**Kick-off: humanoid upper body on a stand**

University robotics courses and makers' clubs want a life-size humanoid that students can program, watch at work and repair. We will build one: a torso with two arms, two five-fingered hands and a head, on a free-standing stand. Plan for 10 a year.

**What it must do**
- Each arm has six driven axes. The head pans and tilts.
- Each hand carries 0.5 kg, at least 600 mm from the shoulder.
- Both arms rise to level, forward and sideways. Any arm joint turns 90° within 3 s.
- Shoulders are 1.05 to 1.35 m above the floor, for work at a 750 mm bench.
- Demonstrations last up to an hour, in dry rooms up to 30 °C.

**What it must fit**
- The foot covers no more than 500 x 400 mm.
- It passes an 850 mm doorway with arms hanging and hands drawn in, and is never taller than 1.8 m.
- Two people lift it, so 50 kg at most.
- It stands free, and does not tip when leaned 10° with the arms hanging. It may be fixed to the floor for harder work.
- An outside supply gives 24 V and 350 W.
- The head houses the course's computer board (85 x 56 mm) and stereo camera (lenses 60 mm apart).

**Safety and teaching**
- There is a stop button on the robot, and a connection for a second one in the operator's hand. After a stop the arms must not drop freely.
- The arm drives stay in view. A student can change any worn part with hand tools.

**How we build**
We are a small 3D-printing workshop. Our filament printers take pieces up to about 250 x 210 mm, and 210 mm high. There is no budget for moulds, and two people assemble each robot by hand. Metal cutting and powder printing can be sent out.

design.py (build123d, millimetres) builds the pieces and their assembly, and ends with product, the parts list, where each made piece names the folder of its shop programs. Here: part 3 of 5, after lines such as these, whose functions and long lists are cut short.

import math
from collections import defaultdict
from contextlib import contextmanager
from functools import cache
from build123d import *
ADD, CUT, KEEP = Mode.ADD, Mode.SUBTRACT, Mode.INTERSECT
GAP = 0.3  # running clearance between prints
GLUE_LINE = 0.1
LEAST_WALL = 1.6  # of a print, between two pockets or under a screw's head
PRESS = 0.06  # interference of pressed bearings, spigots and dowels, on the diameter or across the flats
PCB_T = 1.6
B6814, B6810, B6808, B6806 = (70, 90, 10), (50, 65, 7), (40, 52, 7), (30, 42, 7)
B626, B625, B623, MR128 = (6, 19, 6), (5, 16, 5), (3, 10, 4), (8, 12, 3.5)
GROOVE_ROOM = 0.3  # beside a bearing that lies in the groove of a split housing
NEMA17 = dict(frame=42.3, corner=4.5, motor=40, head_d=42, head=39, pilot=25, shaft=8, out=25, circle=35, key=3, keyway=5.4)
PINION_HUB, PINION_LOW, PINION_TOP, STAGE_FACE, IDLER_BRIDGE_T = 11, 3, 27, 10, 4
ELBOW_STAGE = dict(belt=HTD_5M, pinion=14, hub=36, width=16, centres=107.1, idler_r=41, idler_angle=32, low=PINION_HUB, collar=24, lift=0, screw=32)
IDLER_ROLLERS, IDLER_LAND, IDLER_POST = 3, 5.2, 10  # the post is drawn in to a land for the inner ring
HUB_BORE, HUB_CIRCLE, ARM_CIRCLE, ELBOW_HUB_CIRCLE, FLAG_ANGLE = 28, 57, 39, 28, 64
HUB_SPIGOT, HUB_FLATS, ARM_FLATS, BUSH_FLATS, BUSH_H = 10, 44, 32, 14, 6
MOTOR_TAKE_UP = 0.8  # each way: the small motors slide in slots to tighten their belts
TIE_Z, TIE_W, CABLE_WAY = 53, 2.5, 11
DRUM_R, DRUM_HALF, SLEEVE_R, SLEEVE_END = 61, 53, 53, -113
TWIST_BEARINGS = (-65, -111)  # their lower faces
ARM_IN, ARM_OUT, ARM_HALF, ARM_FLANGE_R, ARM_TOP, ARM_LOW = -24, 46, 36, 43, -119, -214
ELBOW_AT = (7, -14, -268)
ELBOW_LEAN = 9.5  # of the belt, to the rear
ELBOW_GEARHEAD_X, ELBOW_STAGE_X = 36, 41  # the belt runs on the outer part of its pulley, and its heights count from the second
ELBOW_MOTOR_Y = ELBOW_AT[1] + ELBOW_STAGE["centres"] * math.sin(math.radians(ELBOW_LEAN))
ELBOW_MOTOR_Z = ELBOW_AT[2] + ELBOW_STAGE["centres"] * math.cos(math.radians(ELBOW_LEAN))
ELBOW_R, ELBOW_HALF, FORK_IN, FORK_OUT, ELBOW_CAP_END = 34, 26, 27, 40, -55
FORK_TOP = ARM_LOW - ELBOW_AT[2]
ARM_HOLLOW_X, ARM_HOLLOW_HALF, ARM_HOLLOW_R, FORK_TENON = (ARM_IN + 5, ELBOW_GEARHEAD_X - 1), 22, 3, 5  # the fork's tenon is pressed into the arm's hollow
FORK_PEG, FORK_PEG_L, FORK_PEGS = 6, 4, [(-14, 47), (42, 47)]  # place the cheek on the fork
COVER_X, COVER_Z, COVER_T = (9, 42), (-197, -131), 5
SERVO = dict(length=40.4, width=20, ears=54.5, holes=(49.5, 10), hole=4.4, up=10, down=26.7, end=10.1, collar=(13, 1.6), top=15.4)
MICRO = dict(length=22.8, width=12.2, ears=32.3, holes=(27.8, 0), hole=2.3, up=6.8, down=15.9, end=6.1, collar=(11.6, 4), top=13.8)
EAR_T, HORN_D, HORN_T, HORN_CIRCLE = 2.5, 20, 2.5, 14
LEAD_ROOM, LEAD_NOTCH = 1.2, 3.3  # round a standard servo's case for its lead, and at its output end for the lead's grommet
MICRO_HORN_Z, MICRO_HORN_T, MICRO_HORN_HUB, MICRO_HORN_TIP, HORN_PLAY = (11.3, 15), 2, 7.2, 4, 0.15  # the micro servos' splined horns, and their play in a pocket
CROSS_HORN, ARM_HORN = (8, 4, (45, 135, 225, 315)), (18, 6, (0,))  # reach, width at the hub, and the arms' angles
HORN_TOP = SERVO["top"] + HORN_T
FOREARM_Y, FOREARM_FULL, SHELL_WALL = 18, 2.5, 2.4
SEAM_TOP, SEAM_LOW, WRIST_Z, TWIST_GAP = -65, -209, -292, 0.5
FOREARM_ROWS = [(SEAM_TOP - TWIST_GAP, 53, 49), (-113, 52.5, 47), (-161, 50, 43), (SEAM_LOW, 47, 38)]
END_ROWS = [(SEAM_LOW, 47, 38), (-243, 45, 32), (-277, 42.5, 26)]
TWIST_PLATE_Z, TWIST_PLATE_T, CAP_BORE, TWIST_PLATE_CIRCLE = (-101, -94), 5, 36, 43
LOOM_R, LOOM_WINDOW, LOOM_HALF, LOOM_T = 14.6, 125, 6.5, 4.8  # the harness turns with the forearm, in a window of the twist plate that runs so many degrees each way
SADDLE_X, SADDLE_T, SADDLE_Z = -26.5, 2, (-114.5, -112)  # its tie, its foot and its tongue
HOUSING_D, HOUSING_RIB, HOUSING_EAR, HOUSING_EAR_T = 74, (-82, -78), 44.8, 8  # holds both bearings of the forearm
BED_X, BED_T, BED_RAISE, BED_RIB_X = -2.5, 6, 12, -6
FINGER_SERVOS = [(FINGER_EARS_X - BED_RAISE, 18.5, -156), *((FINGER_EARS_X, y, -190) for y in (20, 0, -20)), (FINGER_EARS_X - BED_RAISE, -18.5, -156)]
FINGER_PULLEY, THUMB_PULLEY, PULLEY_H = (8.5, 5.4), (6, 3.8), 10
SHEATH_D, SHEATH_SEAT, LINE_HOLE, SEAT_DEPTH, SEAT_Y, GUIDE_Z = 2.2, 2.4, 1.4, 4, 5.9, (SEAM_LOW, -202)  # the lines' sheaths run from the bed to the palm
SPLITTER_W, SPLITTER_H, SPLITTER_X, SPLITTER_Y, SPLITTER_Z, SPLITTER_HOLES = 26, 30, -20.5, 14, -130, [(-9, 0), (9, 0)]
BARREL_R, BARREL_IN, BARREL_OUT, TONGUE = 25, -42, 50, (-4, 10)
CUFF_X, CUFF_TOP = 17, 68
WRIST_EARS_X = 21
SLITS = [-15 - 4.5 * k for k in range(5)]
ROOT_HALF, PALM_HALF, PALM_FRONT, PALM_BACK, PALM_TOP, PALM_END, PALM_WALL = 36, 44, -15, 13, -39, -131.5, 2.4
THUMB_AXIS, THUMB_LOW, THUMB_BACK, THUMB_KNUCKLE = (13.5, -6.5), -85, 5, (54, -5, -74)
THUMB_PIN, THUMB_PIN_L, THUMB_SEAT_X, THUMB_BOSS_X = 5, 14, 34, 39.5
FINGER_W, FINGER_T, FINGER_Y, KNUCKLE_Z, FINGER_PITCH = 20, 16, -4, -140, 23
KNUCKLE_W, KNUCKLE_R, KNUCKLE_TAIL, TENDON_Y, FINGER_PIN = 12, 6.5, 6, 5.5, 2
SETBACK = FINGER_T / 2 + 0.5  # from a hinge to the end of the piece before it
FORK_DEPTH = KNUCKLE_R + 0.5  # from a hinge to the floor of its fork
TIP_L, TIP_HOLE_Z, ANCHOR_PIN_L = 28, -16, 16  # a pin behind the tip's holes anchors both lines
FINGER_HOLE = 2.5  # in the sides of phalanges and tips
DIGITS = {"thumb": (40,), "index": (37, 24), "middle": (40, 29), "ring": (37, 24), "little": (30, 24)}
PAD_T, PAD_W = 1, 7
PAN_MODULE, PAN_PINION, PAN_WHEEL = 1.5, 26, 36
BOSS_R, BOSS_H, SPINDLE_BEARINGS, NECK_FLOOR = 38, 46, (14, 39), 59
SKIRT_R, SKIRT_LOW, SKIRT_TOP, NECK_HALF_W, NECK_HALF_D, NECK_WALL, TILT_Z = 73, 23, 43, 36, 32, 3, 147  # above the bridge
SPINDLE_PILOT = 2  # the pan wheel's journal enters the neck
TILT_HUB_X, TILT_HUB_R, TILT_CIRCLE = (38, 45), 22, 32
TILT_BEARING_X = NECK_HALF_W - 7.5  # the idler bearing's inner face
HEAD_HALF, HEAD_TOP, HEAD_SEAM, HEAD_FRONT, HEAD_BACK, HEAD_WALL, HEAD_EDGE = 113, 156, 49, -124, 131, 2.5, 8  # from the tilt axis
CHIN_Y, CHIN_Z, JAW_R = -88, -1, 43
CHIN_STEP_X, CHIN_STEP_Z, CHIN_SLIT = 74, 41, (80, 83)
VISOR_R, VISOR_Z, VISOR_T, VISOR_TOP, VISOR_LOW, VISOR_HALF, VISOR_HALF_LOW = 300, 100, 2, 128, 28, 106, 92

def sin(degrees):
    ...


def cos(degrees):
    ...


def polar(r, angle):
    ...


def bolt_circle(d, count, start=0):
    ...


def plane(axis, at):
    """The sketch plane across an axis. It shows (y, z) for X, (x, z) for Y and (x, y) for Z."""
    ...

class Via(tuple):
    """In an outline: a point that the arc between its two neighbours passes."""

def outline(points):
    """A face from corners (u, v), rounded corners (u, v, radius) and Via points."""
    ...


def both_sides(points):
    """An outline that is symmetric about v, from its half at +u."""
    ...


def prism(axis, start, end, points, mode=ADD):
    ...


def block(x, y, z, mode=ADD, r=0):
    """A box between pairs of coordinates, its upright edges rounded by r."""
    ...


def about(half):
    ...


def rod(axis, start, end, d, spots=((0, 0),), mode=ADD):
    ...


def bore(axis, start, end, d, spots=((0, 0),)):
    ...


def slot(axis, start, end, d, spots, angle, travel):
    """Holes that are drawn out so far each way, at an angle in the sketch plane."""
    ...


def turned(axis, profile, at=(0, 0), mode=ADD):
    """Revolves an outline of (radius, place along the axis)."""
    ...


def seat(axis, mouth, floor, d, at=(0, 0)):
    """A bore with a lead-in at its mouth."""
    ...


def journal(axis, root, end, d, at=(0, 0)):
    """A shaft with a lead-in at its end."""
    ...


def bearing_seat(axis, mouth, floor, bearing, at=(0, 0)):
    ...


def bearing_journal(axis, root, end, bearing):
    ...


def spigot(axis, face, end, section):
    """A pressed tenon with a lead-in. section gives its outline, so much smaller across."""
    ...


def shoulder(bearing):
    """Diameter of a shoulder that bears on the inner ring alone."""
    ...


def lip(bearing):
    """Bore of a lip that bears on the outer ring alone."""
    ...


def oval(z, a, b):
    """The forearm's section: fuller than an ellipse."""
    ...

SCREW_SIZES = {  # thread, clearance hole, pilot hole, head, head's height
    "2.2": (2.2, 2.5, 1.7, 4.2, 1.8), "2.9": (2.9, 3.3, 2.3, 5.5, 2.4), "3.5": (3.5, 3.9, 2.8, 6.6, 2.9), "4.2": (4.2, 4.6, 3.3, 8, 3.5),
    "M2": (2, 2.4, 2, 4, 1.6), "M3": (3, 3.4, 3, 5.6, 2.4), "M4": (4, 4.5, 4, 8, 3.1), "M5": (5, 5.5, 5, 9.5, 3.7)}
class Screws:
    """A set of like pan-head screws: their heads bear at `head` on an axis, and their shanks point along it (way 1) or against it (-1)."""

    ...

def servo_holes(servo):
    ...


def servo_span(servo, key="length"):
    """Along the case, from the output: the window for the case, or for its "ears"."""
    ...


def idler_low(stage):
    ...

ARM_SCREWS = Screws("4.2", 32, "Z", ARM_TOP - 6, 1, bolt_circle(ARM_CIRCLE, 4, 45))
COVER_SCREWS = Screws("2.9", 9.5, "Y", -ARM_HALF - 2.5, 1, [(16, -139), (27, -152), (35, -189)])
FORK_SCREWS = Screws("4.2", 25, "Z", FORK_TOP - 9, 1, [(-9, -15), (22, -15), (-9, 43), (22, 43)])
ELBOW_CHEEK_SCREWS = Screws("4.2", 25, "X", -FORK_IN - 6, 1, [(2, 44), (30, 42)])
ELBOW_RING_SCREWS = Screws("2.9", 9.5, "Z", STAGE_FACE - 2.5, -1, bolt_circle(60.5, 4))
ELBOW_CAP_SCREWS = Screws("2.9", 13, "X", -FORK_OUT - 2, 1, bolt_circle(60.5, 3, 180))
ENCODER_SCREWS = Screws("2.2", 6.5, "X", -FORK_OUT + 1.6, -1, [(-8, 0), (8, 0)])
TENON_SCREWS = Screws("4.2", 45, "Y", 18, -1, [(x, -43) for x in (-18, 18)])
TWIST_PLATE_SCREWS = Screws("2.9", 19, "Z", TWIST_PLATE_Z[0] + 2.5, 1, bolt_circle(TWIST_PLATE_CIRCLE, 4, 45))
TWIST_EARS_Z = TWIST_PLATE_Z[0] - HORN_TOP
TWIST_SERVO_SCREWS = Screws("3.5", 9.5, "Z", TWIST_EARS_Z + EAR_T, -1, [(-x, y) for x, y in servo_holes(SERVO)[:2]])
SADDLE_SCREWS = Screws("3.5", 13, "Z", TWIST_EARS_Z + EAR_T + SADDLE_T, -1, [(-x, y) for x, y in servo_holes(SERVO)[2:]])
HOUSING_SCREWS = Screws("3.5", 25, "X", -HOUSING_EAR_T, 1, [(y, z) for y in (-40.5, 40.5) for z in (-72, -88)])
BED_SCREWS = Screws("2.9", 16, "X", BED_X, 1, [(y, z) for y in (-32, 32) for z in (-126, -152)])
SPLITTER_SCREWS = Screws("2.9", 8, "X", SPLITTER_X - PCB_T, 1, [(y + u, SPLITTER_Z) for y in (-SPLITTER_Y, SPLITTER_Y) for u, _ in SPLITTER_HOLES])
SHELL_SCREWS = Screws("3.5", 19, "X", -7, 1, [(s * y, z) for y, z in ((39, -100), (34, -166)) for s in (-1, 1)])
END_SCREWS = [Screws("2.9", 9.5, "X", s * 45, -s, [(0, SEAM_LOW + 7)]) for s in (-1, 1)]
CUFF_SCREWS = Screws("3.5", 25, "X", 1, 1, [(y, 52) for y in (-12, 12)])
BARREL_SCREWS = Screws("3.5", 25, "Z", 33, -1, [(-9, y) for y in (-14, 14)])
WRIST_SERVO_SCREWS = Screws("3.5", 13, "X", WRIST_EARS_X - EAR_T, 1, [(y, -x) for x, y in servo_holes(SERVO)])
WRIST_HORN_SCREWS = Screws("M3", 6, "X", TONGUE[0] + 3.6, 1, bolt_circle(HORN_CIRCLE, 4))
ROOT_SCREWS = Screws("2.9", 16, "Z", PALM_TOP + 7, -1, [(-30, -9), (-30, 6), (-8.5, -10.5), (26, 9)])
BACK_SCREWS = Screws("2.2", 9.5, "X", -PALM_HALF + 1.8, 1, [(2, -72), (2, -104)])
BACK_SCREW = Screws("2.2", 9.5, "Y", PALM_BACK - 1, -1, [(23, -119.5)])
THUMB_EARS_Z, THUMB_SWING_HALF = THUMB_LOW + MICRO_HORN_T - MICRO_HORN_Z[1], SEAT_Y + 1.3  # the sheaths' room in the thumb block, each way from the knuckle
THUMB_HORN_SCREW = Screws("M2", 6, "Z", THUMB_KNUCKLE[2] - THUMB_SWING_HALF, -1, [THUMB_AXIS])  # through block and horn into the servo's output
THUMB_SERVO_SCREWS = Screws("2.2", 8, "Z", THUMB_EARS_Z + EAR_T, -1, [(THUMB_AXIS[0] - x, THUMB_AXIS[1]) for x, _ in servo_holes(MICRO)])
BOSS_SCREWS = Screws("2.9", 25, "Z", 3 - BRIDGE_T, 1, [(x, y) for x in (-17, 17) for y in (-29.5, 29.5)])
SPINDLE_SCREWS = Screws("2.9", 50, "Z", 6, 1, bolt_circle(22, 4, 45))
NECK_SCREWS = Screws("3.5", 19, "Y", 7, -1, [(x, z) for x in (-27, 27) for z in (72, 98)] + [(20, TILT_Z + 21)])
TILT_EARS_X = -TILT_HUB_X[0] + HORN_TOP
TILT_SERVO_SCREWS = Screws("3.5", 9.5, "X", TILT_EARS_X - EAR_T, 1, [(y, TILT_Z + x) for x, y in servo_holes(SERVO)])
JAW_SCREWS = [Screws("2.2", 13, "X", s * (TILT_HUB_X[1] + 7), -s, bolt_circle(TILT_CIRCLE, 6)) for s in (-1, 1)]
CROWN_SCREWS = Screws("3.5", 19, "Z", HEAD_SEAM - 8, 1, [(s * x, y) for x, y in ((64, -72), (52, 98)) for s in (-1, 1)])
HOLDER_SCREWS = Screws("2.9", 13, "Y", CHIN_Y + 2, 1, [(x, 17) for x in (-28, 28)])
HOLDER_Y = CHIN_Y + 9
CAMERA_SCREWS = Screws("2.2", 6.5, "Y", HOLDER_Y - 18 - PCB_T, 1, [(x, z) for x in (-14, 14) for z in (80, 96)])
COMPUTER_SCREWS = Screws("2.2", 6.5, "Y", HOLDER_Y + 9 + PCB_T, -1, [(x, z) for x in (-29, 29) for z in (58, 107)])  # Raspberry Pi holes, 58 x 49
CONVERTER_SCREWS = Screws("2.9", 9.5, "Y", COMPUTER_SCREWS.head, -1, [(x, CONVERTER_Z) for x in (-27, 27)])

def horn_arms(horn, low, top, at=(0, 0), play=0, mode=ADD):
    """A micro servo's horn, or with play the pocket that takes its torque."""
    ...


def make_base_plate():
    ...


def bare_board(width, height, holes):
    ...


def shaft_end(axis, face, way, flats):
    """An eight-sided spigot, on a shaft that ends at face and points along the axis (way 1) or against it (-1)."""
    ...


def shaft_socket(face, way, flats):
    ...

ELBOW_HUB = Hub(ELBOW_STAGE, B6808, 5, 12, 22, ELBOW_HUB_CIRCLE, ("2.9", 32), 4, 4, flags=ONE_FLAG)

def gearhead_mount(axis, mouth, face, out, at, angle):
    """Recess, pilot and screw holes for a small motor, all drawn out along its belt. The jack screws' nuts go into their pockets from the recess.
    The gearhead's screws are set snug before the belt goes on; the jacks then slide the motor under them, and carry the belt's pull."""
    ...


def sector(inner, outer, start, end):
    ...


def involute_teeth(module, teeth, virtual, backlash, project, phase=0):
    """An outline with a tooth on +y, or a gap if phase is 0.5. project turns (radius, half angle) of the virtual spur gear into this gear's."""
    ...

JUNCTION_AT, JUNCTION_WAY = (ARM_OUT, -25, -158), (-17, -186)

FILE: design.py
ENCODER_HOLE = (ELBOW_AT[0] + sum(x for x, _ in FORK_SCREWS.spots[2:]) / 2, -202)  # midway between the fork's two rear screws
ELBOW_MOTOR = ((ELBOW_MOTOR_Y, ELBOW_MOTOR_Z), 90 - ELBOW_LEAN)


def arm_hollow(less=0):
    (x0, x1), y, r = ARM_HOLLOW_X, ARM_HOLLOW_HALF - less / 2, ARM_HOLLOW_R - less / 2
    return [(x0 + less / 2, -y, r), (x1 - less / 2, -y, r), (x1 - less / 2, y, r), (x0 + less / 2, y, r)]


def make_upper_arm():
    motor, room = ELBOW_MOTOR[0], NEMA17["frame"] / 2 + MOTOR_TAKE_UP + 0.5
    with BuildPart() as arm:
        prism("Z", ARM_LOW, ARM_TOP, [(ARM_IN, -ARM_HALF, 18), (ARM_OUT, -ARM_HALF, 4), (ARM_OUT, ARM_HALF, 4), (ARM_IN, ARM_HALF, 18)])
        rod("Z", ARM_TOP, SLEEVE_END - 1, 2 * ARM_FLANGE_R)
        rod("Z", SLEEVE_END - 1, TWIST_BEARINGS[1], shoulder(B6810))
        for z in ((-128, -122), (-209, -200)):  # ribs above and below the cover
            prism("X", *COVER_X, [(-ARM_HALF, z[0]), (-ARM_HALF - 6, z[0], 2), (-ARM_HALF - 6, z[1], 2), (-ARM_HALF, z[1])])
            bore("X", *COVER_X, 2.5, [(-ARM_HALF - 3, sum(z) / 2)])
        prism("Z", ARM_LOW, ARM_TOP - 6, arm_hollow(), CUT)
        block((ARM_IN, 8), (motor[0] - room, motor[0] + room), (motor[1] - room, motor[1] + room), CUT)
        gearhead_mount("X", 0, ELBOW_GEARHEAD_X, ARM_OUT, *ELBOW_MOTOR)
        bore("Z", ARM_TOP - 6, TWIST_BEARINGS[1], HUB_BORE)
        shaft_socket(TWIST_BEARINGS[1], -1, ARM_FLATS)
        block((1, COVER_X[0] + 11), (-ARM_HALF, -20), (-166, -148), CUT)  # the leads' way under the cover
        block((ARM_IN, ARM_IN + 6), about(10), (motor[1], ARM_TOP - 7), CUT)  # the servo cables' way
        bore("X", 30, ARM_OUT, 8, [JUNCTION_WAY])  # the junction's leads
        bore("Y", 20, ARM_HALF, 7, [ENCODER_HOLE])
        bore("X", ARM_OUT - 10, ARM_OUT, SCREW_SIZES["2.9"][2], [JUNCTION_AT[1:]])
        ARM_SCREWS.holes()
        COVER_SCREWS.pilots()
        FORK_SCREWS.moved(ELBOW_AT[2], *ELBOW_AT[:2]).pilots()
    return arm.part


def make_arm_cover():
    with BuildPart() as cover:
        prism("Y", -ARM_HALF - COVER_T, -ARM_HALF, [(x, z, 2) for x, z in ((COVER_X[0], COVER_Z[0]), (COVER_X[1], COVER_Z[0]), (COVER_X[1], COVER_Z[1]), (COVER_X[0], COVER_Z[1]))])
        bore("Y", -ARM_HALF - COVER_T, -ARM_HALF, 2.5, [(35, -139), (16, -189), (28, -178)])
        COVER_SCREWS.holes(3)
    return cover.part


ELBOW_POSTS = [polar(ELBOW_STAGE["idler_r"], 90 - ELBOW_LEAN + s * ELBOW_STAGE["idler_angle"]) for s in (-1, 1)]
FORK_FRONT, FORK_BACK = -ARM_HALF - ELBOW_AT[1], ARM_HALF - ELBOW_AT[1]
FORK_SIDE = [(FORK_FRONT, FORK_TOP), (FORK_FRONT, 39), polar(ELBOW_R, 116), Via((0, -ELBOW_R)), polar(ELBOW_R, 30), (FORK_BACK, 40), (FORK_BACK, FORK_TOP)]

def make_elbow_fork():
    face = ELBOW_STAGE_X - ELBOW_AT[0]
    with BuildPart() as fork:
        prism("X", -FORK_IN, FORK_OUT, FORK_SIDE)
        bore("X", -FORK_IN, FORK_IN, 2 * ELBOW_R + 2)
        spigot("Z", FORK_TOP, FORK_TOP + FORK_TENON, lambda less: [(x - ELBOW_AT[0], y - ELBOW_AT[1], r) for x, y, r in arm_hollow(less)])
        for at in FORK_PEGS:
            journal("X", -FORK_IN, -FORK_IN - FORK_PEG_L, FORK_PEG + PRESS, at)
        rod("X", FORK_OUT, face + idler_low(ELBOW_STAGE), IDLER_LAND, ELBOW_POSTS)
        rod("X", FORK_OUT, face + STAGE_FACE, 8, ELBOW_POSTS)
        bore("X", FORK_IN, FORK_OUT, lip(B6808))
        bearing_seat("X", FORK_OUT, FORK_OUT - B6808[2], B6808)
        bore("X", FORK_OUT - 6, FORK_OUT, 6, [(FORK_FRONT + 9, FORK_TOP - 8)])  # spare fixing
        bore("X", face - 4, face + idler_low(ELBOW_STAGE), ELBOW_RING_SCREWS.pilot, ELBOW_POSTS)
        FORK_SCREWS.holes(40)
        ELBOW_CHEEK_SCREWS.pilots()
        bore("X", FORK_IN + 3, FORK_OUT, ELBOW_RING_SCREWS.pilot, bolt_circle(60.5, 4, -ELBOW_LEAN))
    return fork.part


def make_elbow_cheek():
    with BuildPart() as cheek:
        prism("X", 1 - FORK_OUT, -FORK_IN, FORK_SIDE)
        bore("X", 1 - FORK_OUT, -FORK_IN, lip(B6808))
        bearing_seat("X", -FORK_IN, -FORK_IN - B6808[2], B6808)
        for at in FORK_PEGS:
            seat("X", -FORK_IN, -FORK_IN - FORK_PEG_L - 1, FORK_PEG, at)
        ELBOW_CHEEK_SCREWS.holes(6)
        ELBOW_CAP_SCREWS.pilots(3)  # right through
    return cheek.part


def make_elbow_ring():
    with BuildPart() as ring:
        rod("Z", STAGE_FACE - 4, STAGE_FACE, 2 * ELBOW_R)
        bore("Z", 0, STAGE_FACE, lip(B6808))
        ELBOW_RING_SCREWS.holes(3)
    return ring.part


ENCODER_WAY = 38


def make_elbow_cap():
    with BuildPart() as cap:
        turned("X", [(0, ELBOW_CAP_END), (ELBOW_R - 1, ELBOW_CAP_END), (ELBOW_R, ELBOW_CAP_END + 1.2), (ELBOW_R, 1 - FORK_OUT), (26, 1 - FORK_OUT), (26, ELBOW_CAP_END + 4), (0, ELBOW_CAP_END + 4)])
        rod("X", ELBOW_CAP_END + 4, -FORK_OUT, 6, ENCODER_SCREWS.spots)
        for s in (-1, 1):  # the sensor's lead, in a left and in a right arm
            prism("X", -FORK_OUT - 5, 1 - FORK_OUT, [polar(r, s * ENCODER_WAY + a) for r, a in ((20, -7), (36, -4), (36, 4), (20, 7))], CUT)
        ENCODER_SCREWS.pilots()
        ELBOW_CAP_SCREWS.holes(16)
    return cap.part


TENON = (about(ELBOW_HALF), about(11), (-51, -25))
TENON_ROOM = 0.4  # across its mortise, both ways; the screws draw it onto the rear wall


def make_elbow_drum():
    with BuildPart() as drum:
        rod("X", *about(ELBOW_HALF), 2 * ELBOW_R)
        block(*TENON)
        rod("X", -FORK_IN, FORK_OUT - B6808[2], shoulder(B6808))
        bearing_journal("X", 0, FORK_OUT, B6808)
        bearing_journal("X", 0, -FORK_IN - B6808[2], B6808)
        shaft_end("X", FORK_OUT, 1, ELBOW_HUB.flats)
        bore("X", -20, FORK_OUT + HUB_SPIGOT, ELBOW_HUB.bore_d)
        bore("X", -FORK_IN - B6808[2], -FORK_IN - B6808[2] + 2, 6)  # the angle sensor's magnet
        bore("X", FORK_OUT - 15, FORK_OUT, ELBOW_HUB.screws.pilot, bolt_circle(ELBOW_HUB_CIRCLE, 4))
        bore("Y", *TENON[1], TENON_SCREWS.pilot, TENON_SCREWS.spots)
    return drum.part


# ---------------------------------------------------------------- forearm, on its own axis, from the level of the elbow

def make_forearm_cap():
    (_, a, b), end = FOREARM_ROWS[0], TWIST_PLATE_Z[0] + TWIST_PLATE_T
    with BuildPart() as cap:
        extrude(oval(SEAM_TOP, a, b), amount=14 - SEAM_TOP, dir=(0, 0, 1))
        prism("X", *about(60), [(-b - 1, SEAM_TOP + 1), (-FOREARM_Y - 18, -30), (0, -30), (0, 20), (-b - 1, 20)], CUT)
        prism("X", *about(60), [(32, 14), (b + 1, -8), (b + 1, 20), (32, 20)], CUT)
        bore("X", *about(60), 2 * ELBOW_R + 2, [(-FOREARM_Y, 0)])
        block(about(60), (-b, ELBOW_R + 1 - FOREARM_Y), (0, 20), CUT)
        block(about(ELBOW_HALF + TENON_ROOM / 2), (TENON[1][0] - FOREARM_Y - TENON_ROOM, TENON[1][1] - FOREARM_Y), (TENON[2][0], 0), CUT)
        rod("Z", SEAM_TOP, SEAM_TOP - 2, shoulder(B6810))
        bearing_journal("Z", SEAM_TOP - 2, end, B6810)
        seat("Z", end, -56, CAP_BORE)  # room for the harness's slack
        block(about(9.5), (-11, 30), (-62, 20), CUT, 3)  # cable way
        TENON_SCREWS.holes(40)
        TWIST_PLATE_SCREWS.pilots()
    return cap.part


def horn_screws(plate):
    """Two screws through a piece that lies on a servo's horn, in the servo's frame."""
    return Screws("M3", 6 if plate < 4 else 8, "Z", HORN_TOP + plate, -1, bolt_circle(HORN_CIRCLE, 4)[1::2])


def make_twist_plate():
    """Clamps the forearm's bearings to the cap and sits on the twist servo's horn. One wide spoke carries its middle, and the harness swings in the window."""
    low, top = TWIST_PLATE_Z
    with BuildPart() as plate:
        rod("Z", low, top, shoulder(B6810))
        bore("Z", low + TWIST_PLATE_T, top, B6810[0] + GAP)
        horn_screws(TWIST_PLATE_T).moved(TWIST_EARS_Z).holes()
        prism("Z", low, top, sector(2 * LOOM_R - CAP_BORE / 2, CAP_BORE / 2, 180 - LOOM_WINDOW, 180 + LOOM_WINDOW), CUT)
        TWIST_PLATE_SCREWS.holes(3)
        for angle in (135, 225):  # the two counterbores beside the window open into it
            slot("Z", low, TWIST_PLATE_SCREWS.head, TWIST_PLATE_SCREWS.head_d, [polar(CAP_BORE / 2, angle)], angle, (TWIST_PLATE_CIRCLE - CAP_BORE) / 2)
    return plate.part


def make_loom_saddle():
    """Under two of the twist servo's screws. The harness is tied to its tongue, so that no pull reaches the splitters' plugs."""
    foot, x, y = SADDLE_SCREWS.head - SADDLE_T, SADDLE_SCREWS.spots[0][0], LOOM_HALF + 3
    with BuildPart() as saddle:
        prism("Y", *about(y), [(x + 4, foot), (x + 4, SADDLE_SCREWS.head), (x - 4, SADDLE_SCREWS.head), (x - 6, SADDLE_Z[1]), (SADDLE_X - 4, SADDLE_Z[1], 1), (SADDLE_X - 4, SADDLE_Z[0]),
                               (x - 5.4, SADDLE_Z[0]), (x - 5.4, foot)])
        for s in (-1, 1):
            block((SADDLE_X - TIE_W / 2 - GAP, SADDLE_X + TIE_W / 2 + GAP), (s * LOOM_HALF, s * y), SADDLE_Z, CUT)
        SADDLE_SCREWS.holes()
    return saddle.part


FOREARM_BEARINGS = (SEAM_TOP - 2 - B6810[2], TWIST_PLATE_Z[1])  # their lower faces
SPIGOT = (SEAM_LOW + 13, 42, 33)
SHELL_SCOOPS, OUTER_SCOOP = (-26, -24), 30


def make_bearing_housing():
    """One ring round both bearings, so that their couple doesn't part the shells. Its rib lies in a groove of the outer shell, and its ears on that shell's seam."""
    upper, low = FOREARM_BEARINGS
    top = upper + B6810[2]
    with BuildPart() as housing:
        rod("Z", low, top, HOUSING_D)
        rod("Z", *HOUSING_RIB, HOUSING_D + 4)
        block((-HOUSING_EAR_T, 0), about(HOUSING_EAR), (low, top))
        bore("Z", low, top, lip(B6810))
        bearing_seat("Z", top, upper, B6810)
        bearing_seat("Z", low, low + B6810[2], B6810)
        HOUSING_SCREWS.holes(30)
    return housing.part


@cache
def forearm_skin():
    with BuildPart() as skin:
        loft([oval(*row) for row in FOREARM_ROWS])
    return skin.part


def make_forearm_half(s):
    """The outer half (1) carries the bearing housing and the servo bed; the inner half (-1) is a cover."""
    top, saddle = FOREARM_ROWS[0][0], SHELL_SCREWS.spots[0][1] + 5.5
    with BuildPart() as room:
        loft([oval(z, a - SHELL_WALL, b - SHELL_WALL) for z, a, b in FOREARM_ROWS])
        if s > 0:
            block(about(60), about(60), (saddle, 0), CUT)
        block(about(60), about(60), (SEAM_LOW - 1, SPIGOT[0]), CUT)
        for y, z in SHELL_SCREWS.spots:  # ribs round the screws
            block(about(60), (y - math.copysign(5.5, y), math.copysign(60, y)), (z - 5.5, z + 5.5), CUT)
        if s > 0:
            for y, z in BED_SCREWS.spots:
                block((BED_X + BED_T, 60), (y - math.copysign(4, y), math.copysign(60, y)), (z - 4, z + 4), CUT)
    with BuildPart() as half:
        block((0, s * 60), about(60), (SEAM_LOW - 1, top + 1))
        END_SCREWS[s > 0].holes(5)
        if s > 0:
            bore("Z", saddle - 1, top + 1, HOUSING_D + GLUE_LINE)
            bore("Z", HOUSING_RIB[0] - TWIST_GAP, HOUSING_RIB[1], HOUSING_D + 4 + 2 * GAP)  # the shell hangs on the rib
            HOUSING_SCREWS.pilots(0.5)
            SHELL_SCREWS.pilots(0.5)
            BED_SCREWS.pilots()
            bore("X", 9, 60, 4, SHELL_SCREWS.spots)
            for y, z in SHELL_SCREWS.spots:  # these holes run out in scoops too, without a feather edge
                block((OUTER_SCOOP, 60), (y, math.copysign(60, y)), (z - 2, z + 2), CUT)
        else:
            SHELL_SCREWS.holes(60)
            for (y, z), x in zip(SHELL_SCREWS.spots[::2], SHELL_SCOOPS):  # the counterbores run out in scoops
                for t in (-1, 1):
                    block((-60, x), (t * abs(y), t * 60), (z - 3.7, z + 3.7), CUT)
        extrude(oval(SEAM_LOW - 1, SPIGOT[1] + 0.15, SPIGOT[2] + 0.15), amount=SPIGOT[0] - SEAM_LOW + 2, dir=(0, 0, 1), mode=CUT)
        add(room.part, mode=CUT)
        add(forearm_skin(), mode=KEEP)
    return half.part


def finger_servo_screws(x, y, z):
    return Screws("2.2", 8, "X", x, -1, [(y, z - u) for u, _ in servo_holes(MICRO)])


PULLEY_Z = MICRO_HORN_Z[1] + 0.8  # the top of a tendon pulley's lower flange
GROOVES_Z = {-1: PULLEY_Z + 1, 1: PULLEY_Z + 3.5}  # of the closing and of the opening line, in the servo's frame


def sheath_seat(at, line):
    """Where the sheath of a servo's closing (-1) or opening line (1) stands in the bed's guide bar."""
    return at[0] - sum(GROOVES_Z.values()) / 2, 0.9 * at[1] + 5 * line


def make_servo_bed():
    span, shelf, bar = servo_span(SERVO), (TWIST_EARS_Z - 8, TWIST_EARS_Z), SPLITTER_X + 1.5
    seats, back = [sheath_seat(at, line) for at in FINGER_SERVOS for line in GROOVES_Z], BED_X + BED_T
    with BuildPart() as bed:
        prism("X", BED_X, back, both_sides([(26, GUIDE_Z[0]), (28.5, GUIDE_Z[1]), (28.5, -173), (27.5, -172), (27.5, -157), (36, -157), (36, shelf[1])]))
        block((BED_X - BED_RAISE, BED_X), about(27.5), (-169, -132))
        for y in about(FINGER_SERVOS[1][1] / 2):  # ribs against the lines' pull
            block((BED_RIB_X, BED_X), (y - 3, y + 3), (GUIDE_Z[1], -169))
        prism("Z", *GUIDE_Z, [(BED_X, -26), (BED_X, 26), (-16, 26), (-27, 23.5, 2), (-27, -23.5, 2), (-16, -26)])
        block((bar, 39), about(15), shelf, r=3)
        block((bar, -span[1] - LEAD_NOTCH + GAP), about(27), (SPLITTER_Z - 3.5, shelf[1]))
        rod("X", SPLITTER_X, bar, 6, SPLITTER_SCREWS.spots)
        block((-span[1], -span[0]), about(SERVO["width"] / 2 + GAP), (TWIST_EARS_Z - SERVO["down"] - 0.5, TWIST_EARS_Z), CUT)
        block((-span[1] - LEAD_NOTCH + GAP, 0), about(LEAD_NOTCH), (SPLITTER_Z - 3.5, shelf[1]), CUT, 2)
        block((BED_X - BED_RAISE, 0), about(LEAD_NOTCH), (TWIST_EARS_Z - SERVO["down"] - 0.5, SPLITTER_Z - 3.5), CUT)  # the twist servo's lead
        for x, y, z in FINGER_SERVOS:
            across = (y - MICRO["width"] / 2 - GAP, y + MICRO["width"] / 2 + GAP)
            block((BED_X - BED_RAISE, x), across, [z - u for u in servo_span(MICRO)], CUT)
            block((x - EAR_T, back + EAR_T), across, [z - u for u in servo_span(MICRO, "ears")], CUT)
            finger_servo_screws(x, y, z).pilots()
        bore("Z", *GUIDE_Z, LINE_HOLE, seats)
        bore("Z", GUIDE_Z[0], GUIDE_Z[0] + SEAT_DEPTH, SHEATH_SEAT, seats)
        TWIST_SERVO_SCREWS.pilots()
        SADDLE_SCREWS.pilots()
        SPLITTER_SCREWS.pilots()
        BED_SCREWS.holes()
    return bed.part


def make_servo_splitter():
    return bare_board(SPLITTER_W, SPLITTER_H, SPLITTER_HOLES)


PULLEY_SCREW = Screws("M2", 12, "Z", PULLEY_Z + PULLEY_H - 3, -1, [(0, 0)])
LINE_SCREW = Screws("2.2", 4.5, "Z", PULLEY_Z + PULLEY_H, -1, [(0, 4.7)])


def make_tendon_pulley(radii):
    """It sits over a cross horn. The closing line is knotted under the lower flange, between two of the horn's arms.
    The opening line comes up through the slit, is drawn taut, and is clamped under its own screw."""
    (r, small), z, top, head = radii, PULLEY_Z, LINE_SCREW.head, 7
    with BuildPart() as pulley:
        turned("Z", [(0, z - 2.5), (r + 1, z - 2.5), (r + 1, z), (r - 0.4, z + 0.6), (r - 0.4, z + 1.4), (r + 1, z + 1.8), (r + 1, z + 2.8), (small - 0.4, z + 2.9),
                     (small - 0.4, z + 4.1), (head, z + 4.4), (head, top), (0, top)])
        horn_arms(CROSS_HORN, z - 2.5, MICRO_HORN_Z[1], play=HORN_PLAY, mode=CUT)
        bore("Z", z - 2.5, z + 1.4, LINE_HOLE, [(0, r - 0.7)])
        block(about(1.5), (r - 2.3, r + 2), (z - 2.5, z - 1), CUT)  # for the knot
        block(about(LINE_HOLE / 2), (-head, 0.4 - small), (z + 4.1, top), CUT)
        PULLEY_SCREW.holes(3)
        LINE_SCREW.pilots(0.5)
    return pulley.part


# ---------------------------------------------------------------- wrist and hand, about the wrist axis

def cuff_body(room=0, mode=ADD):
    """The box on the forearm's outer side that holds the wrist servo."""
    block((TONGUE[1] + 0.5 - room, CUFF_X), about(19 + room), (0, CUFF_TOP - 6 + room), mode)
    if room:
        block((CUFF_X - room, 60), about(50), (0, CUFF_TOP + room), mode)
    else:
        loft([Plane.XY.offset(z) * outline([(CUFF_X, -y), (BARREL_OUT - 4, 4 - y), (BARREL_OUT, 8 - y), (BARREL_OUT, y - 8), (BARREL_OUT - 4, y - 4), (CUFF_X, y)]) for z, y in ((17, 28), (CUFF_TOP, 36))])


def make_forearm_end():
    rows = [(z - WRIST_Z, a, b) for z, a, b in END_ROWS]
    top = SPIGOT[0] - WRIST_Z
    with BuildPart() as end:
        loft([oval(*row) for row in rows])
        extrude(oval(rows[0][0], *SPIGOT[1:]), amount=SPIGOT[0] - SEAM_LOW, dir=(0, 0, 1))
        extrude(oval(CUFF_TOP + 4, SPIGOT[1] - 3, SPIGOT[2] - 3), amount=top, dir=(0, 0, 1), mode=CUT)
        block((-38, CUFF_SCREWS.head), about(19), (BARREL_SCREWS.head, CUFF_TOP + 5), CUT, 4)
        block((-30, -4), about(24.5), (56, CUFF_TOP + 5), CUT, 6)  # the sheaths' way
        block((-38, CUFF_SCREWS.head), about(10), (0, CUFF_TOP), CUT, 4)
        rod("X", 34, SPIGOT[1] - 1, 9, [(0, top - 6)])
        rod("X", -34, 1 - SPIGOT[1], 9, [(0, top - 6)])
        bore("X", *about(60), 2 * BARREL_R)
        bore("X", TONGUE[0] - 0.5, 60, 2 * (BARREL_R + GAP))
        cuff_body(0.2, CUT)
        bore("X", CUFF_SCREWS.head, 20, 10, [(0, 44)])  # the wrist servo's lead and its plug
        CUFF_SCREWS.holes(60)
        BARREL_SCREWS.holes()
        for screws in END_SCREWS:
            screws.moved(v=-WRIST_Z).pilots()
    return end.part


def make_wrist_cuff():
    """The servo's lead leaves at the output end, and lies round the case to the slot at the far end."""
    y, floor = SERVO["width"] / 2 + GAP, WRIST_EARS_X + SERVO["down"] + GAP
    far, near = (-u for u in servo_span(SERVO))
    with BuildPart() as cuff:
        turned("X", [(0, TONGUE[1] + 0.5), (BARREL_R, TONGUE[1] + 0.5), (BARREL_R, BARREL_OUT - 1.2), (BARREL_R - 1, BARREL_OUT), (0, BARREL_OUT)])
        cuff_body()
        block((0, WRIST_EARS_X), about(y), [-u for u in servo_span(SERVO, "ears")], CUT)
        block((0, floor), about(y + LEAD_ROOM), (near - LEAD_ROOM, far + LEAD_ROOM), CUT)
        prism("X", 0, floor, both_sides([(LEAD_NOTCH, near - LEAD_NOTCH, 2), (LEAD_NOTCH, 0)]), CUT)
        block((0, floor - 2), about(1.5), (30, 47), CUT)
        bore("X", 0, WRIST_EARS_X - EAR_T, 7.4, WRIST_SERVO_SCREWS.spots)
        WRIST_SERVO_SCREWS.pilots()
        CUFF_SCREWS.pilots()
    return cuff.part


def make_wrist_barrel():
    face = TONGUE[0] - 0.5
    with BuildPart() as barrel:
        turned("X", [(0, face), (BARREL_R, face), (BARREL_R, BARREL_IN + 1.2), (BARREL_R - 1, BARREL_IN), (0, BARREL_IN)])
        prism("X", SLITS[-1] - 2, SLITS[0] + 2, [(-7, 30), (7, 30), (7, 0), polar(30, -35), (0, -40), polar(30, -145), (-7, 0)], CUT)  # room for the sheaths to bend; inside them the lines keep their length
        for x in SLITS:
            prism("X", x - 1, x + 1, both_sides([(3, 0), polar(30, 12), polar(30, 42), (3, 2)]), CUT)
        bearing_seat("X", face, face - B626[2], B626)
        bore("X", face, face - B626[2] - 1, lip(B626))
        BARREL_SCREWS.pilots()
    return barrel.part


HORN_X = WRIST_EARS_X - HORN_TOP


def make_hand_root():
    with BuildPart() as root:
        prism("Z", PALM_TOP, -15, both_sides([(ROOT_HALF - 3, PALM_FRONT), (ROOT_HALF, PALM_FRONT + 3), (ROOT_HALF, PALM_BACK - 3), (ROOT_HALF - 3, PALM_BACK)]))
        bore("X", *about(60), 2 * (BARREL_R + 0.6))
        rod("X", *TONGUE, 2 * BARREL_R)
        block(TONGUE, (PALM_FRONT, PALM_BACK), (PALM_TOP, -15))
        seat("X", TONGUE[1], HORN_X, HORN_D + 2 * GAP)
        bore("X", TONGUE[0], HORN_X, B626[0] + GLUE_LINE)
        block((SLITS[-1] + 8, SLITS[0] + 4), (-7, 5), (PALM_TOP, -15), CUT, 2)  # the sheaths' way
        bore("Z", PALM_TOP, PALM_TOP + THUMB_PIN_L / 2, THUMB_PIN + GLUE_LINE, [THUMB_AXIS])
        WRIST_HORN_SCREWS.holes(4)
        ROOT_SCREWS.holes(12)
    return root.part


FINGER_X = {name: (1.5 - k) * FINGER_PITCH for k, name in enumerate(list(DIGITS)[1:])}
PALM_SIDE = both_sides([(ROOT_HALF, PALM_TOP), (PALM_HALF, PALM_TOP - 21, 20), (PALM_HALF, PALM_END)])
THUMB_EDGE = THUMB_AXIS[0] + PALM_FRONT - THUMB_AXIS[1]  # where the thumb block begins
PALM_FLOOR, PALM_SEATS = PALM_END + 8, [(x, FINGER_Y + y) for x in FINGER_X.values() for y in about(SEAT_Y)]
BACK_SIDE = [(-PALM_HALF + PALM_WALL, PALM_FLOOR), (PALM_HALF - PALM_WALL, PALM_FLOOR), (PALM_HALF - PALM_WALL, THUMB_LOW - 3.5), (1, THUMB_LOW - 3.5),
             (1, PALM_TOP - 12), (-ROOT_HALF - 1.5, PALM_TOP - 12), (-PALM_HALF + PALM_WALL, PALM_TOP - 23)]
BACK_LUG_X, BACK_LUG_HALF = BACK_SCREWS.head + LEAST_WALL, 4  # where the back's two lugs bear on the palm


def knuckle_socket(x, y, face):
    """In a piece that ends at z = face: the socket for a knuckle's tail."""
    block((x - KNUCKLE_W / 2 - 0.1, x + KNUCKLE_W / 2 + 0.1), (y - 3.6, y + 3.6), (face - SETBACK, face + KNUCKLE_TAIL), CUT)
    block((x - KNUCKLE_W / 2 - 0.1, x + KNUCKLE_W / 2 + 0.1), (y - KNUCKLE_R - 0.1, y + KNUCKLE_R + 0.1), (face - SETBACK, face), CUT)


def make_palm():
    x, y = THUMB_AXIS
    with BuildPart() as palm:
        prism("Y", PALM_FRONT, PALM_BACK, PALM_SIDE)
        prism("Z", PALM_END, PALM_TOP, both_sides([(PALM_HALF - 3, PALM_FRONT), (PALM_HALF, PALM_FRONT + 3), (PALM_HALF, PALM_BACK, 2)]), KEEP)
        block((THUMB_EDGE - 0.5, 60), (PALM_FRONT, THUMB_BACK + 0.5), (THUMB_LOW - 0.5, PALM_TOP), CUT)
        prism("Y", PALM_FRONT + PALM_WALL - 0.2, PALM_BACK, BACK_SIDE, CUT)
        block((x - MICRO["end"] - 5.5, x - MICRO["end"] - GAP), (PALM_FRONT + 1, y + 6), (THUMB_EARS_Z - 8, THUMB_EARS_Z))  # ledges for the thumb servo
        block((x + MICRO["length"] - MICRO["end"] + GAP, PALM_HALF - 1), (PALM_FRONT + 1, y + 6), (THUMB_EARS_Z - 8, THUMB_EARS_Z))
        rod("Y", PALM_FRONT + 1, PALM_BACK - PALM_WALL, 9, BACK_SCREW.spots)
        for v, z in BACK_SCREWS.spots:  # ribs behind the counterbores
            block((BACK_SCREWS.head, BACK_LUG_X), (PALM_FRONT + 1, v + BACK_LUG_HALF), (z - BACK_LUG_HALF, z + BACK_LUG_HALF))
        bore("Z", THUMB_LOW - 4, THUMB_LOW, MICRO["collar"][0] + 2 * GAP, [THUMB_AXIS])
        block((x - 6.1, x + 6.1), (y, PALM_BACK), (THUMB_LOW - 4, THUMB_LOW), CUT)
        block((THUMB_SERVO_SCREWS.spots[1][0], x), (y - 2, y + 2), (THUMB_LOW - 4, THUMB_LOW), CUT)
        block((x - 2.7, x + 2.7), (y, PALM_BACK), (THUMB_LOW, THUMB_LOW + 3), CUT)
        bore("Z", THUMB_EARS_Z + EAR_T, PALM_TOP, 4.8, THUMB_SERVO_SCREWS.spots)  # the screws and their driver come from the wrist's end
        block((SLITS[-1] + 8, SLITS[0] + 4), (-7, 5), (PALM_TOP - 13, PALM_TOP), CUT, 2)
        block((0, x + 2), (1, PALM_BACK - 3), (THUMB_LOW + 3 + LEAST_WALL, THUMB_KNUCKLE[2] + 7.5), CUT)  # the thumb's sheaths
        for finger in FINGER_X.values():
            knuckle_socket(finger, FINGER_Y, PALM_END)
        bore("Z", PALM_END, PALM_FLOOR, LINE_HOLE, PALM_SEATS)
        bore("Z", PALM_FLOOR - SEAT_DEPTH, PALM_FLOOR, SHEATH_SEAT, PALM_SEATS)
        THUMB_SERVO_SCREWS.pilots()
        ROOT_SCREWS.pilots()
        BACK_SCREWS.holes(2)
        BACK_SCREW.pilots()
    return palm.part


def make_hand_back():
    with BuildPart() as back:
        with BuildSketch(plane("Y", PALM_BACK)):
            add(outline(BACK_SIDE))
            offset(amount=-0.2, kind=Kind.INTERSECTION)
        extrude(amount=PALM_WALL, dir=(0, -1, 0))
        for y, z in BACK_SCREWS.spots:
            block((BACK_LUG_X, -PALM_HALF + 13), (y - 3.5, PALM_BACK - PALM_WALL), (z - BACK_LUG_HALF, z + BACK_LUG_HALF))
        BACK_SCREWS.pilots(3)
        BACK_SCREW.holes(1)
    return back.part


def make_thumb_block():
    (x, y), (kx, ky, kz) = THUMB_AXIS, THUMB_KNUCKLE
    r, face, top = y - PALM_FRONT, kx - SETBACK, PALM_TOP - 0.5
    seats = [(ky, kz + z) for z in about(SEAT_Y)]
    with BuildPart() as thumb:
        prism("Z", THUMB_LOW, top, [(x, PALM_FRONT), (face, PALM_FRONT), (face, THUMB_BACK), (x + 14, THUMB_BACK), (x, y + r), Via((x - r, y))])
        prism("Y", PALM_FRONT, THUMB_BACK, [(ROOT_HALF, top), (THUMB_BOSS_X, kz + 14), (face, kz + 11), (face, top)], CUT)  # leaves a boss at the knuckle
        block((face - KNUCKLE_TAIL, face), (ky - KNUCKLE_W / 2 - 0.1, ky + KNUCKLE_W / 2 + 0.1), (kz - 3.6, kz + 3.6), CUT)
        prism("Z", kz - THUMB_SWING_HALF, kz + THUMB_SWING_HALF, [(THUMB_SEAT_X, ky - 2), (THUMB_SEAT_X, ky + 2), (x + 6, THUMB_BACK), (0, THUMB_BACK), (0, y - 5.5), (x, y - 2)], CUT)  # the sheaths swing here
        bore("X", THUMB_SEAT_X, face, LINE_HOLE, seats)
        bore("X", THUMB_SEAT_X, THUMB_SEAT_X + SEAT_DEPTH, SHEATH_SEAT, seats)
        horn_arms(ARM_HORN, THUMB_LOW, THUMB_LOW + MICRO_HORN_T, THUMB_AXIS, HORN_PLAY, CUT)
        seat("Z", top, THUMB_HORN_SCREW.head, THUMB_PIN + GAP, THUMB_AXIS)  # runs on the root's pin, and lets the horn's screw in
        THUMB_HORN_SCREW.holes()
    return thumb.part


def make_knuckle():
    """About its hinge on x; its tail, on +z, is glued into the piece before it. Its square heel stops the finger when that is straight."""
    heel = 0.1 - FORK_DEPTH
    with BuildPart() as knuckle:
        prism("X", *about(KNUCKLE_W / 2), [(KNUCKLE_R, SETBACK), (KNUCKLE_R, heel), (3, heel), (0, -KNUCKLE_R), Via(polar(KNUCKLE_R, 225)), (-KNUCKLE_R, 0), (-KNUCKLE_R, SETBACK)])
        block(about(1), about(KNUCKLE_R), (heel, SETBACK), CUT)  # groove for the lines
        prism("X", *about(1), [(4.8, SETBACK), (4.8, 0), Via((0, -4.8)), (-4.8, 0), (-4.8, SETBACK)])
        block(about(KNUCKLE_W / 2), about(3.5), (SETBACK, SETBACK + KNUCKLE_TAIL - 0.3))
        bore("X", *about(KNUCKLE_W / 2), FINGER_PIN + GAP)
    return knuckle.part

def make_phalanx(length, tip=False):
    """From its hinge on x down to the next; it shuts toward -y."""
    t, w, face = FINGER_T / 2, FINGER_W / 2, SETBACK - length
    end = [(t, 9 - length), Via((0, -length)), (-t, 9 - length)] if tip else [(t, face - 3), (t - 1.5, face - 3), Via((3.5, face - 0.7)), (0, face), (-t, face)]
    with BuildPart() as piece:
        prism("X", -w, w, [(-t, 0), Via((0, t)), (t, 0), *end])
        prism("Z", -length, t, both_sides([(w, -t, 3), (w, t, 5)]), KEEP)
        if tip:
            prism("Y", -t, t, both_sides([(w, t), (w, -length, 8)]), KEEP)
        block(about(KNUCKLE_W / 2 + GAP), about(t), (-FORK_DEPTH, t), CUT)
        if tip:  # each line ends in a tied loop, and the pin passes both
            block(about(1.3), about(KNUCKLE_R), (TIP_HOLE_Z - 3, 0), CUT)
            bore("X", -w, w, FINGER_PIN + GLUE_LINE, [(0, TIP_HOLE_Z)])
        else:
            block(about(1), about(KNUCKLE_R), (-length, 0), CUT)
            knuckle_socket(0, 0, face)
        for s in (-1, 1):
            bore("X", s * w, s * (w - 2), FINGER_HOLE, [(0, TIP_HOLE_Z if tip else face + 2.5)])
        bore("X", -w, w, FINGER_PIN + GLUE_LINE)  # the pin is glued into both cheeks: a press fit would split them
    return piece.part


def make_pad(width, length):
    with BuildPart() as pad:
        block(about(width / 2), about(length / 2), (0, PAD_T), r=0.5)
    return pad.part


PADS = {"Short pad": (PAD_W, 8), "Long pad": (PAD_W, 13), "Palm pad": (80, 13), "Palm patch": (42, 14)}


# ---------------------------------------------------------------- neck, about the middle of the bridge's top

def spur_teeth(teeth, low, top):
    prism("Z", low, top, involute_teeth(PAN_MODULE, teeth, teeth, 0.3, lambda at, angle: (at, angle)))


def make_pan_pinion():
    """In the servo's frame."""
    with BuildPart() as pinion:
        spur_teeth(PAN_PINION, HORN_TOP, HORN_TOP + 8)
        horn_screws(5).holes(3)
    return pinion.part


def make_pan_wheel():
    with BuildPart() as wheel:
        spur_teeth(PAN_WHEEL, 1.5, 11)
        rod("Z", 11, SPINDLE_BEARINGS[0], shoulder(B6806))
        bearing_journal("Z", SPINDLE_BEARINGS[0], BOSS_H + SPINDLE_PILOT, B6806)
        bore("Z", 0, BOSS_H + SPINDLE_PILOT, 14)
        SPINDLE_SCREWS.holes(6)
    return wheel.part


BOSS_NOTCH_X = 15


def make_neck_boss():
    with BuildPart() as boss:
        rod("Z", 0, BOSS_H, 2 * BOSS_R)
        bore("Z", 0, SPINDLE_BEARINGS[0] - 2, 60)
        block((-BOSS_R, -20), about(22), (0, SPINDLE_BEARINGS[0] - 2), CUT)  # window for the pinion
        bore("Z", 0, BOSS_H, lip(B6806))
        bearing_seat("Z", SPINDLE_BEARINGS[0] - 2, SPINDLE_BEARINGS[0] + B6806[2], B6806)
        bearing_seat("Z", BOSS_H, SPINDLE_BEARINGS[1], B6806)
        turned("Z", [(BOSS_R - 0.5, 19), (BOSS_R + 0.5, 18), (BOSS_R + 0.5, 20)], mode=CUT)  # seam
        block((BOSS_NOTCH_X - 1.5, BOSS_NOTCH_X + 1.5), (-BOSS_R, 6 - BOSS_R), (7, 10), CUT)
        BOSS_SCREWS.pilots()
    return boss.part


def neck_body(inset, mode):
    """A round skirt that flares out of a square column."""
    low, w, d, r = SKIRT_LOW - inset, NECK_HALF_W - inset, NECK_HALF_D - inset, SKIRT_R - inset
    flare = lambda half: [(r + 1, low), (r + 1, SKIRT_TOP - inset), Via((half + 11, 67 - inset)), (half, 104)]
    with BuildPart() as body:
        prism("X", *about(SKIRT_R + 2), [*flare(d), (d, TILT_Z), Via((0, TILT_Z + d)), (-d, TILT_Z), *both_sides(flare(d))[4:]])
        prism("Y", *about(SKIRT_R + 2), both_sides([*flare(w), (w, TILT_Z + 40)]), KEEP)
        rod("Z", low, TILT_Z + 40, 2 * r, mode=KEEP)
    add(body.part, mode=mode)


def make_neck_half(s):
    """The front (-1) or the rear half (1)."""
    axis = (0, TILT_Z)
    with BuildPart() as room:
        neck_body(NECK_WALL, ADD)
        block(about(80), about(80), (BOSS_H + 3, NECK_FLOOR), CUT)  # floor
        block((TILT_EARS_X, TILT_EARS_X + 7), about(40), (104, 200), CUT)  # wall for the tilt servo
        rod("X", NECK_HALF_W - 9, NECK_HALF_W, 28, [axis], CUT)
        rod("Y", *about(80), 10, NECK_SCREWS.spots, CUT)
    with BuildPart() as half:
        neck_body(0, ADD)
        add(room.part, mode=CUT)
        rod("Z", BOSS_H, BOSS_H + 3, shoulder(B6806))
        bore("Z", BOSS_H, BOSS_H + SPINDLE_PILOT, B6806[0] + PRESS + GLUE_LINE)
        bore("Z", BOSS_H, NECK_FLOOR, 14)
        block(about(12), (-SKIRT_R, 8 - SKIRT_R), (0, SKIRT_LOW + 3), CUT)  # notch in the skirt's front
        block((TILT_EARS_X, TILT_EARS_X + 7), about(SERVO["width"] / 2 + GAP), [TILT_Z + u for u in servo_span(SERVO)], CUT)
        bore("X", -NECK_HALF_W, NECK_WALL - NECK_HALF_W, HORN_D + 2, [axis])
        bore("X", TILT_BEARING_X - GROOVE_ROOM, TILT_BEARING_X + B626[2] + GROOVE_ROOM, B626[1], [axis])  # the idler bearing floats: the servo places the head
        bore("X", NECK_HALF_W - 9, NECK_HALF_W, lip(B626), [axis])
        bore("Z", TILT_Z + 15, TILT_Z + 40, 14, [(2, 0)])  # cable way
        block(about(80), (0, -s * 80), (0, 200), CUT)
        bore("X", -NECK_HALF_W - 1, TILT_EARS_X - EAR_T, 7.4, TILT_SERVO_SCREWS.spots)  # for the driver
        SPINDLE_SCREWS.pilots()
        TILT_SERVO_SCREWS.pilots()
        NECK_SCREWS.holes(80) if s > 0 else NECK_SCREWS.pilots()
    return half.part


def make_tilt_hub():
    """In the servo's frame. One lies on the horn, the other holds the idler pin."""
    top = HORN_TOP + TILT_HUB_X[1] - TILT_HUB_X[0]
    with BuildPart() as hub:
        journal("Z", HORN_TOP, top, 2 * TILT_HUB_R)
        bore("Z", HORN_TOP, top, B626[0] + GLUE_LINE)
        bore("Z", HORN_TOP, top, JAW_SCREWS[0].pilot, bolt_circle(TILT_CIRCLE, 6, 90))
        horn_screws(3.5).holes(4)
    return hub.part


# ---------------------------------------------------------------- head, about the tilt axis

def face_y(z, r=VISOR_R):
    """The curve of the face."""
    return HEAD_FRONT + VISOR_R - math.sqrt(r * r - (z - VISOR_Z) ** 2)


@cache
def head_body(inset):
    """The head's skin, or a surface so far inside it: its side outline met with its front outline."""
    arc = lambda centre, r, angle: (centre[0] + (r - inset) * cos(angle), centre[1] + (r - inset) * sin(angle))
    face, brow_r, nape_r, cheek_r = (HEAD_FRONT + VISOR_R, VISOR_Z), 38, 165, 215
    brow_angle = 180 - math.degrees(math.asin((HEAD_TOP - brow_r - VISOR_Z) / (VISOR_R - brow_r)))
    brow = (face[0] + (VISOR_R - brow_r) * cos(brow_angle), HEAD_TOP - brow_r)
    nape, cheek = (HEAD_BACK - nape_r, 112), (HEAD_HALF - cheek_r, 104)
    with BuildPart() as body:
        prism("X", *about(HEAD_HALF + 5), [
            arc(face, VISOR_R, 214), Via(arc(face, VISOR_R, 190)), arc(brow, brow_r, brow_angle), Via(arc(brow, brow_r, 135)), arc(brow, brow_r, 90),
            (HEAD_BACK - inset, HEAD_TOP - inset, 14 - inset), arc(nape, nape_r, 0), Via(arc(nape, nape_r, -40)), arc(nape, nape_r, -80), (0, -70)])
        prism("Y", *about(HEAD_BACK + 10), both_sides([arc(cheek, cheek_r, -55), Via(arc(cheek, cheek_r, -25)), arc(cheek, cheek_r, 0), (HEAD_HALF - inset, HEAD_TOP + 10)]), KEEP)
        block(about(150), about(150), (-JAW_R - 3, -100), CUT)
        fillet([e for e in body.edges() if abs(e.center().X) > 40 and e.center().Z > -JAW_R], HEAD_EDGE - inset)
    return body.part


def make_head_crown():
    with BuildPart() as room:
        add(head_body(HEAD_WALL))
        for x, y in CROWN_SCREWS.spots:
            block((x - 5, x + 5), (y - math.copysign(5, y), math.copysign(150, y)), (0, HEAD_SEAM + 16), CUT)
    with BuildPart() as crown:
        add(head_body(0))
        add(room.part, mode=CUT)
        block(about(150), about(150), (HEAD_SEAM, -100), CUT)
        prism("Y", HEAD_FRONT - 5, HEAD_FRONT + 10, both_sides([(48, 74, 6), (48, 102, 6)]), CUT)  # the camera's window
        CROWN_SCREWS.pilots()
    return crown.part


def make_head_jaw():
    slot, hub = NECK_HALF_W + 1, TILT_HUB_X[1]
    with BuildPart() as room:
        add(head_body(HEAD_WALL))
        block(about(150), (-150, HOLDER_Y), (-100, 100), CUT)
        block(about(150), (-150, 0), (-100, CHIN_Z + HEAD_WALL), CUT)
        block(about(150), about(150), (-100, -JAW_R + 20), CUT)
        rod("X", *about(150), 2 * (TILT_HUB_R + 9), mode=CUT)
        for x, y in CROWN_SCREWS.spots:
            block((x - 6, x + 6), (y - math.copysign(6, y), math.copysign(150, y)), (-100, HEAD_SEAM + 1), CUT)
    with BuildPart() as jaw:
        add(head_body(0))
        prism("X", *about(150), [(CHIN_Y, HEAD_SEAM), (CHIN_Y, CHIN_Z, 3), (-31, CHIN_Z), (-31, -12), Via((-22, -34)), (0, -JAW_R), (150, -JAW_R), (150, HEAD_SEAM)], KEEP)
        add(room.part, mode=CUT)
        prism("X", -slot, slot, [(-NECK_HALF_D - 4, 40), (-NECK_HALF_D - 4, CHIN_Z), (-60, -60), (82, -60), (42, 20), (42, 40)], CUT)  # for the neck
        prism("X", -hub, hub, [(TILT_HUB_R + 0.2, -60), (TILT_HUB_R + 0.2, 0), Via((0, TILT_HUB_R + 0.2)), (-TILT_HUB_R - 0.2, 0), (-TILT_HUB_R - 0.2, -60)], CUT)
        for x0, x1 in ((-86, -42), (-18, 18), (42, 86)):  # scoops in the chin
            prism("Y", CHIN_Y, CHIN_Y + 5, [(x0, 60), (x0, CHIN_Z + 5, 17), (x1, CHIN_Z + 5, 17), (x1, 60)], CUT)
        for s in (-1, 1):  # a step in each upper corner of the chin, with a slit in its back
            block((s * CHIN_STEP_X, s * HEAD_HALF), (CHIN_Y, HOLDER_Y - HEAD_WALL), (CHIN_STEP_Z, HEAD_SEAM), CUT)
            block((s * CHIN_SLIT[0], s * CHIN_SLIT[1]), (CHIN_Y, HOLDER_Y), (CHIN_STEP_Z + 4, HEAD_SEAM), CUT)
        for screws in JAW_SCREWS:
            screws.holes(60)
        CROWN_SCREWS.holes(100)
        HOLDER_SCREWS.holes(2)
    return jaw.part


def make_camera_holder():
    with BuildPart() as holder:
        prism("Y", HOLDER_Y, HOLDER_Y + 5, both_sides([(35, 9, 4), (35, 113, 4)]))
        rod("Y", CAMERA_SCREWS.head + PCB_T, HOLDER_Y, 7, CAMERA_SCREWS.spots)
        rod("Y", HOLDER_Y + 5, COMPUTER_SCREWS.head - PCB_T, 6, COMPUTER_SCREWS.spots)
        rod("Y", HOLDER_Y + 5, HOLDER_Y + 9, 8, HOLDER_SCREWS.spots + CONVERTER_SCREWS.spots)
        for screws in (CAMERA_SCREWS, COMPUTER_SCREWS, CONVERTER_SCREWS, HOLDER_SCREWS):
            screws.pilots()
    return holder.part


VISOR_EDGE = [(VISOR_HALF_LOW, VISOR_LOW), Via((102, 60)), (VISOR_HALF, VISOR_Z), (VISOR_HALF, VISOR_TOP)]


def make_visor():
    ends = [math.degrees(math.asin((z - VISOR_Z) / VISOR_R)) for z in (VISOR_LOW, VISOR_TOP)]
    at = lambda r, angle: (HEAD_FRONT + VISOR_R - r * cos(angle), VISOR_Z + r * sin(angle))
    with BuildPart() as visor:
        prism("X", *about(VISOR_HALF), [at(VISOR_R, ends[0]), Via(at(VISOR_R, 0)), at(VISOR_R, ends[1]), at(VISOR_R + VISOR_T, ends[1]), Via(at(VISOR_R + VISOR_T, 0)), at(VISOR_R + VISOR_T, ends[0])])
        for s in (-1, 1):
            prism("Y", -150, -100, [*(type(p)((s * p[0], p[1])) for p in VISOR_EDGE[:3]), (s * 120, VISOR_Z), (s * 120, 20), (s * VISOR_HALF_LOW, 20)], CUT)
    return visor.part


# ---------------------------------------------------------------- the pieces

WHITE, BLACK = "#f2f2f0 plastic", "#1d1d20 plastic"
PIECES = {}  # name: its function, the axis that it is symmetric across, its entry in product


def mirrored(make):
    with BuildPart() as piece:
        add(make())
        mirror(about=Plane.YZ, mode=Mode.REPLACE)
    return piece.part


def made(name, make, finish=WHITE, even="x", material="PETG"):
    """even: across which of its axes the piece is symmetric. If across none, there is a left and a right one."""
    make = cache(make)
    for title, function in [(name, make)] if even else [(f"Left {name.lower()}", make), (f"Right {name.lower()}", lambda: mirrored(make))]:
        PIECES[title] = (function, even, {"folder": title.lower().replace(" ", "_"), "material": material, "finish": finish})


def bought(name, make, sold_as, even="x", **more):
    PIECES[name] = (make, even, {"bought": sold_as, **more})


def thread(d, pitch, start, end, spots=((0, 0),), male=False):
    return [{"male": male, "d": d, "pitch": pitch, "from": [x, y, start], "to": [x, y, end]} for x, y in spots]


made("Base plate", make_base_plate, "#4a4a4c paint", material="mild steel S235")
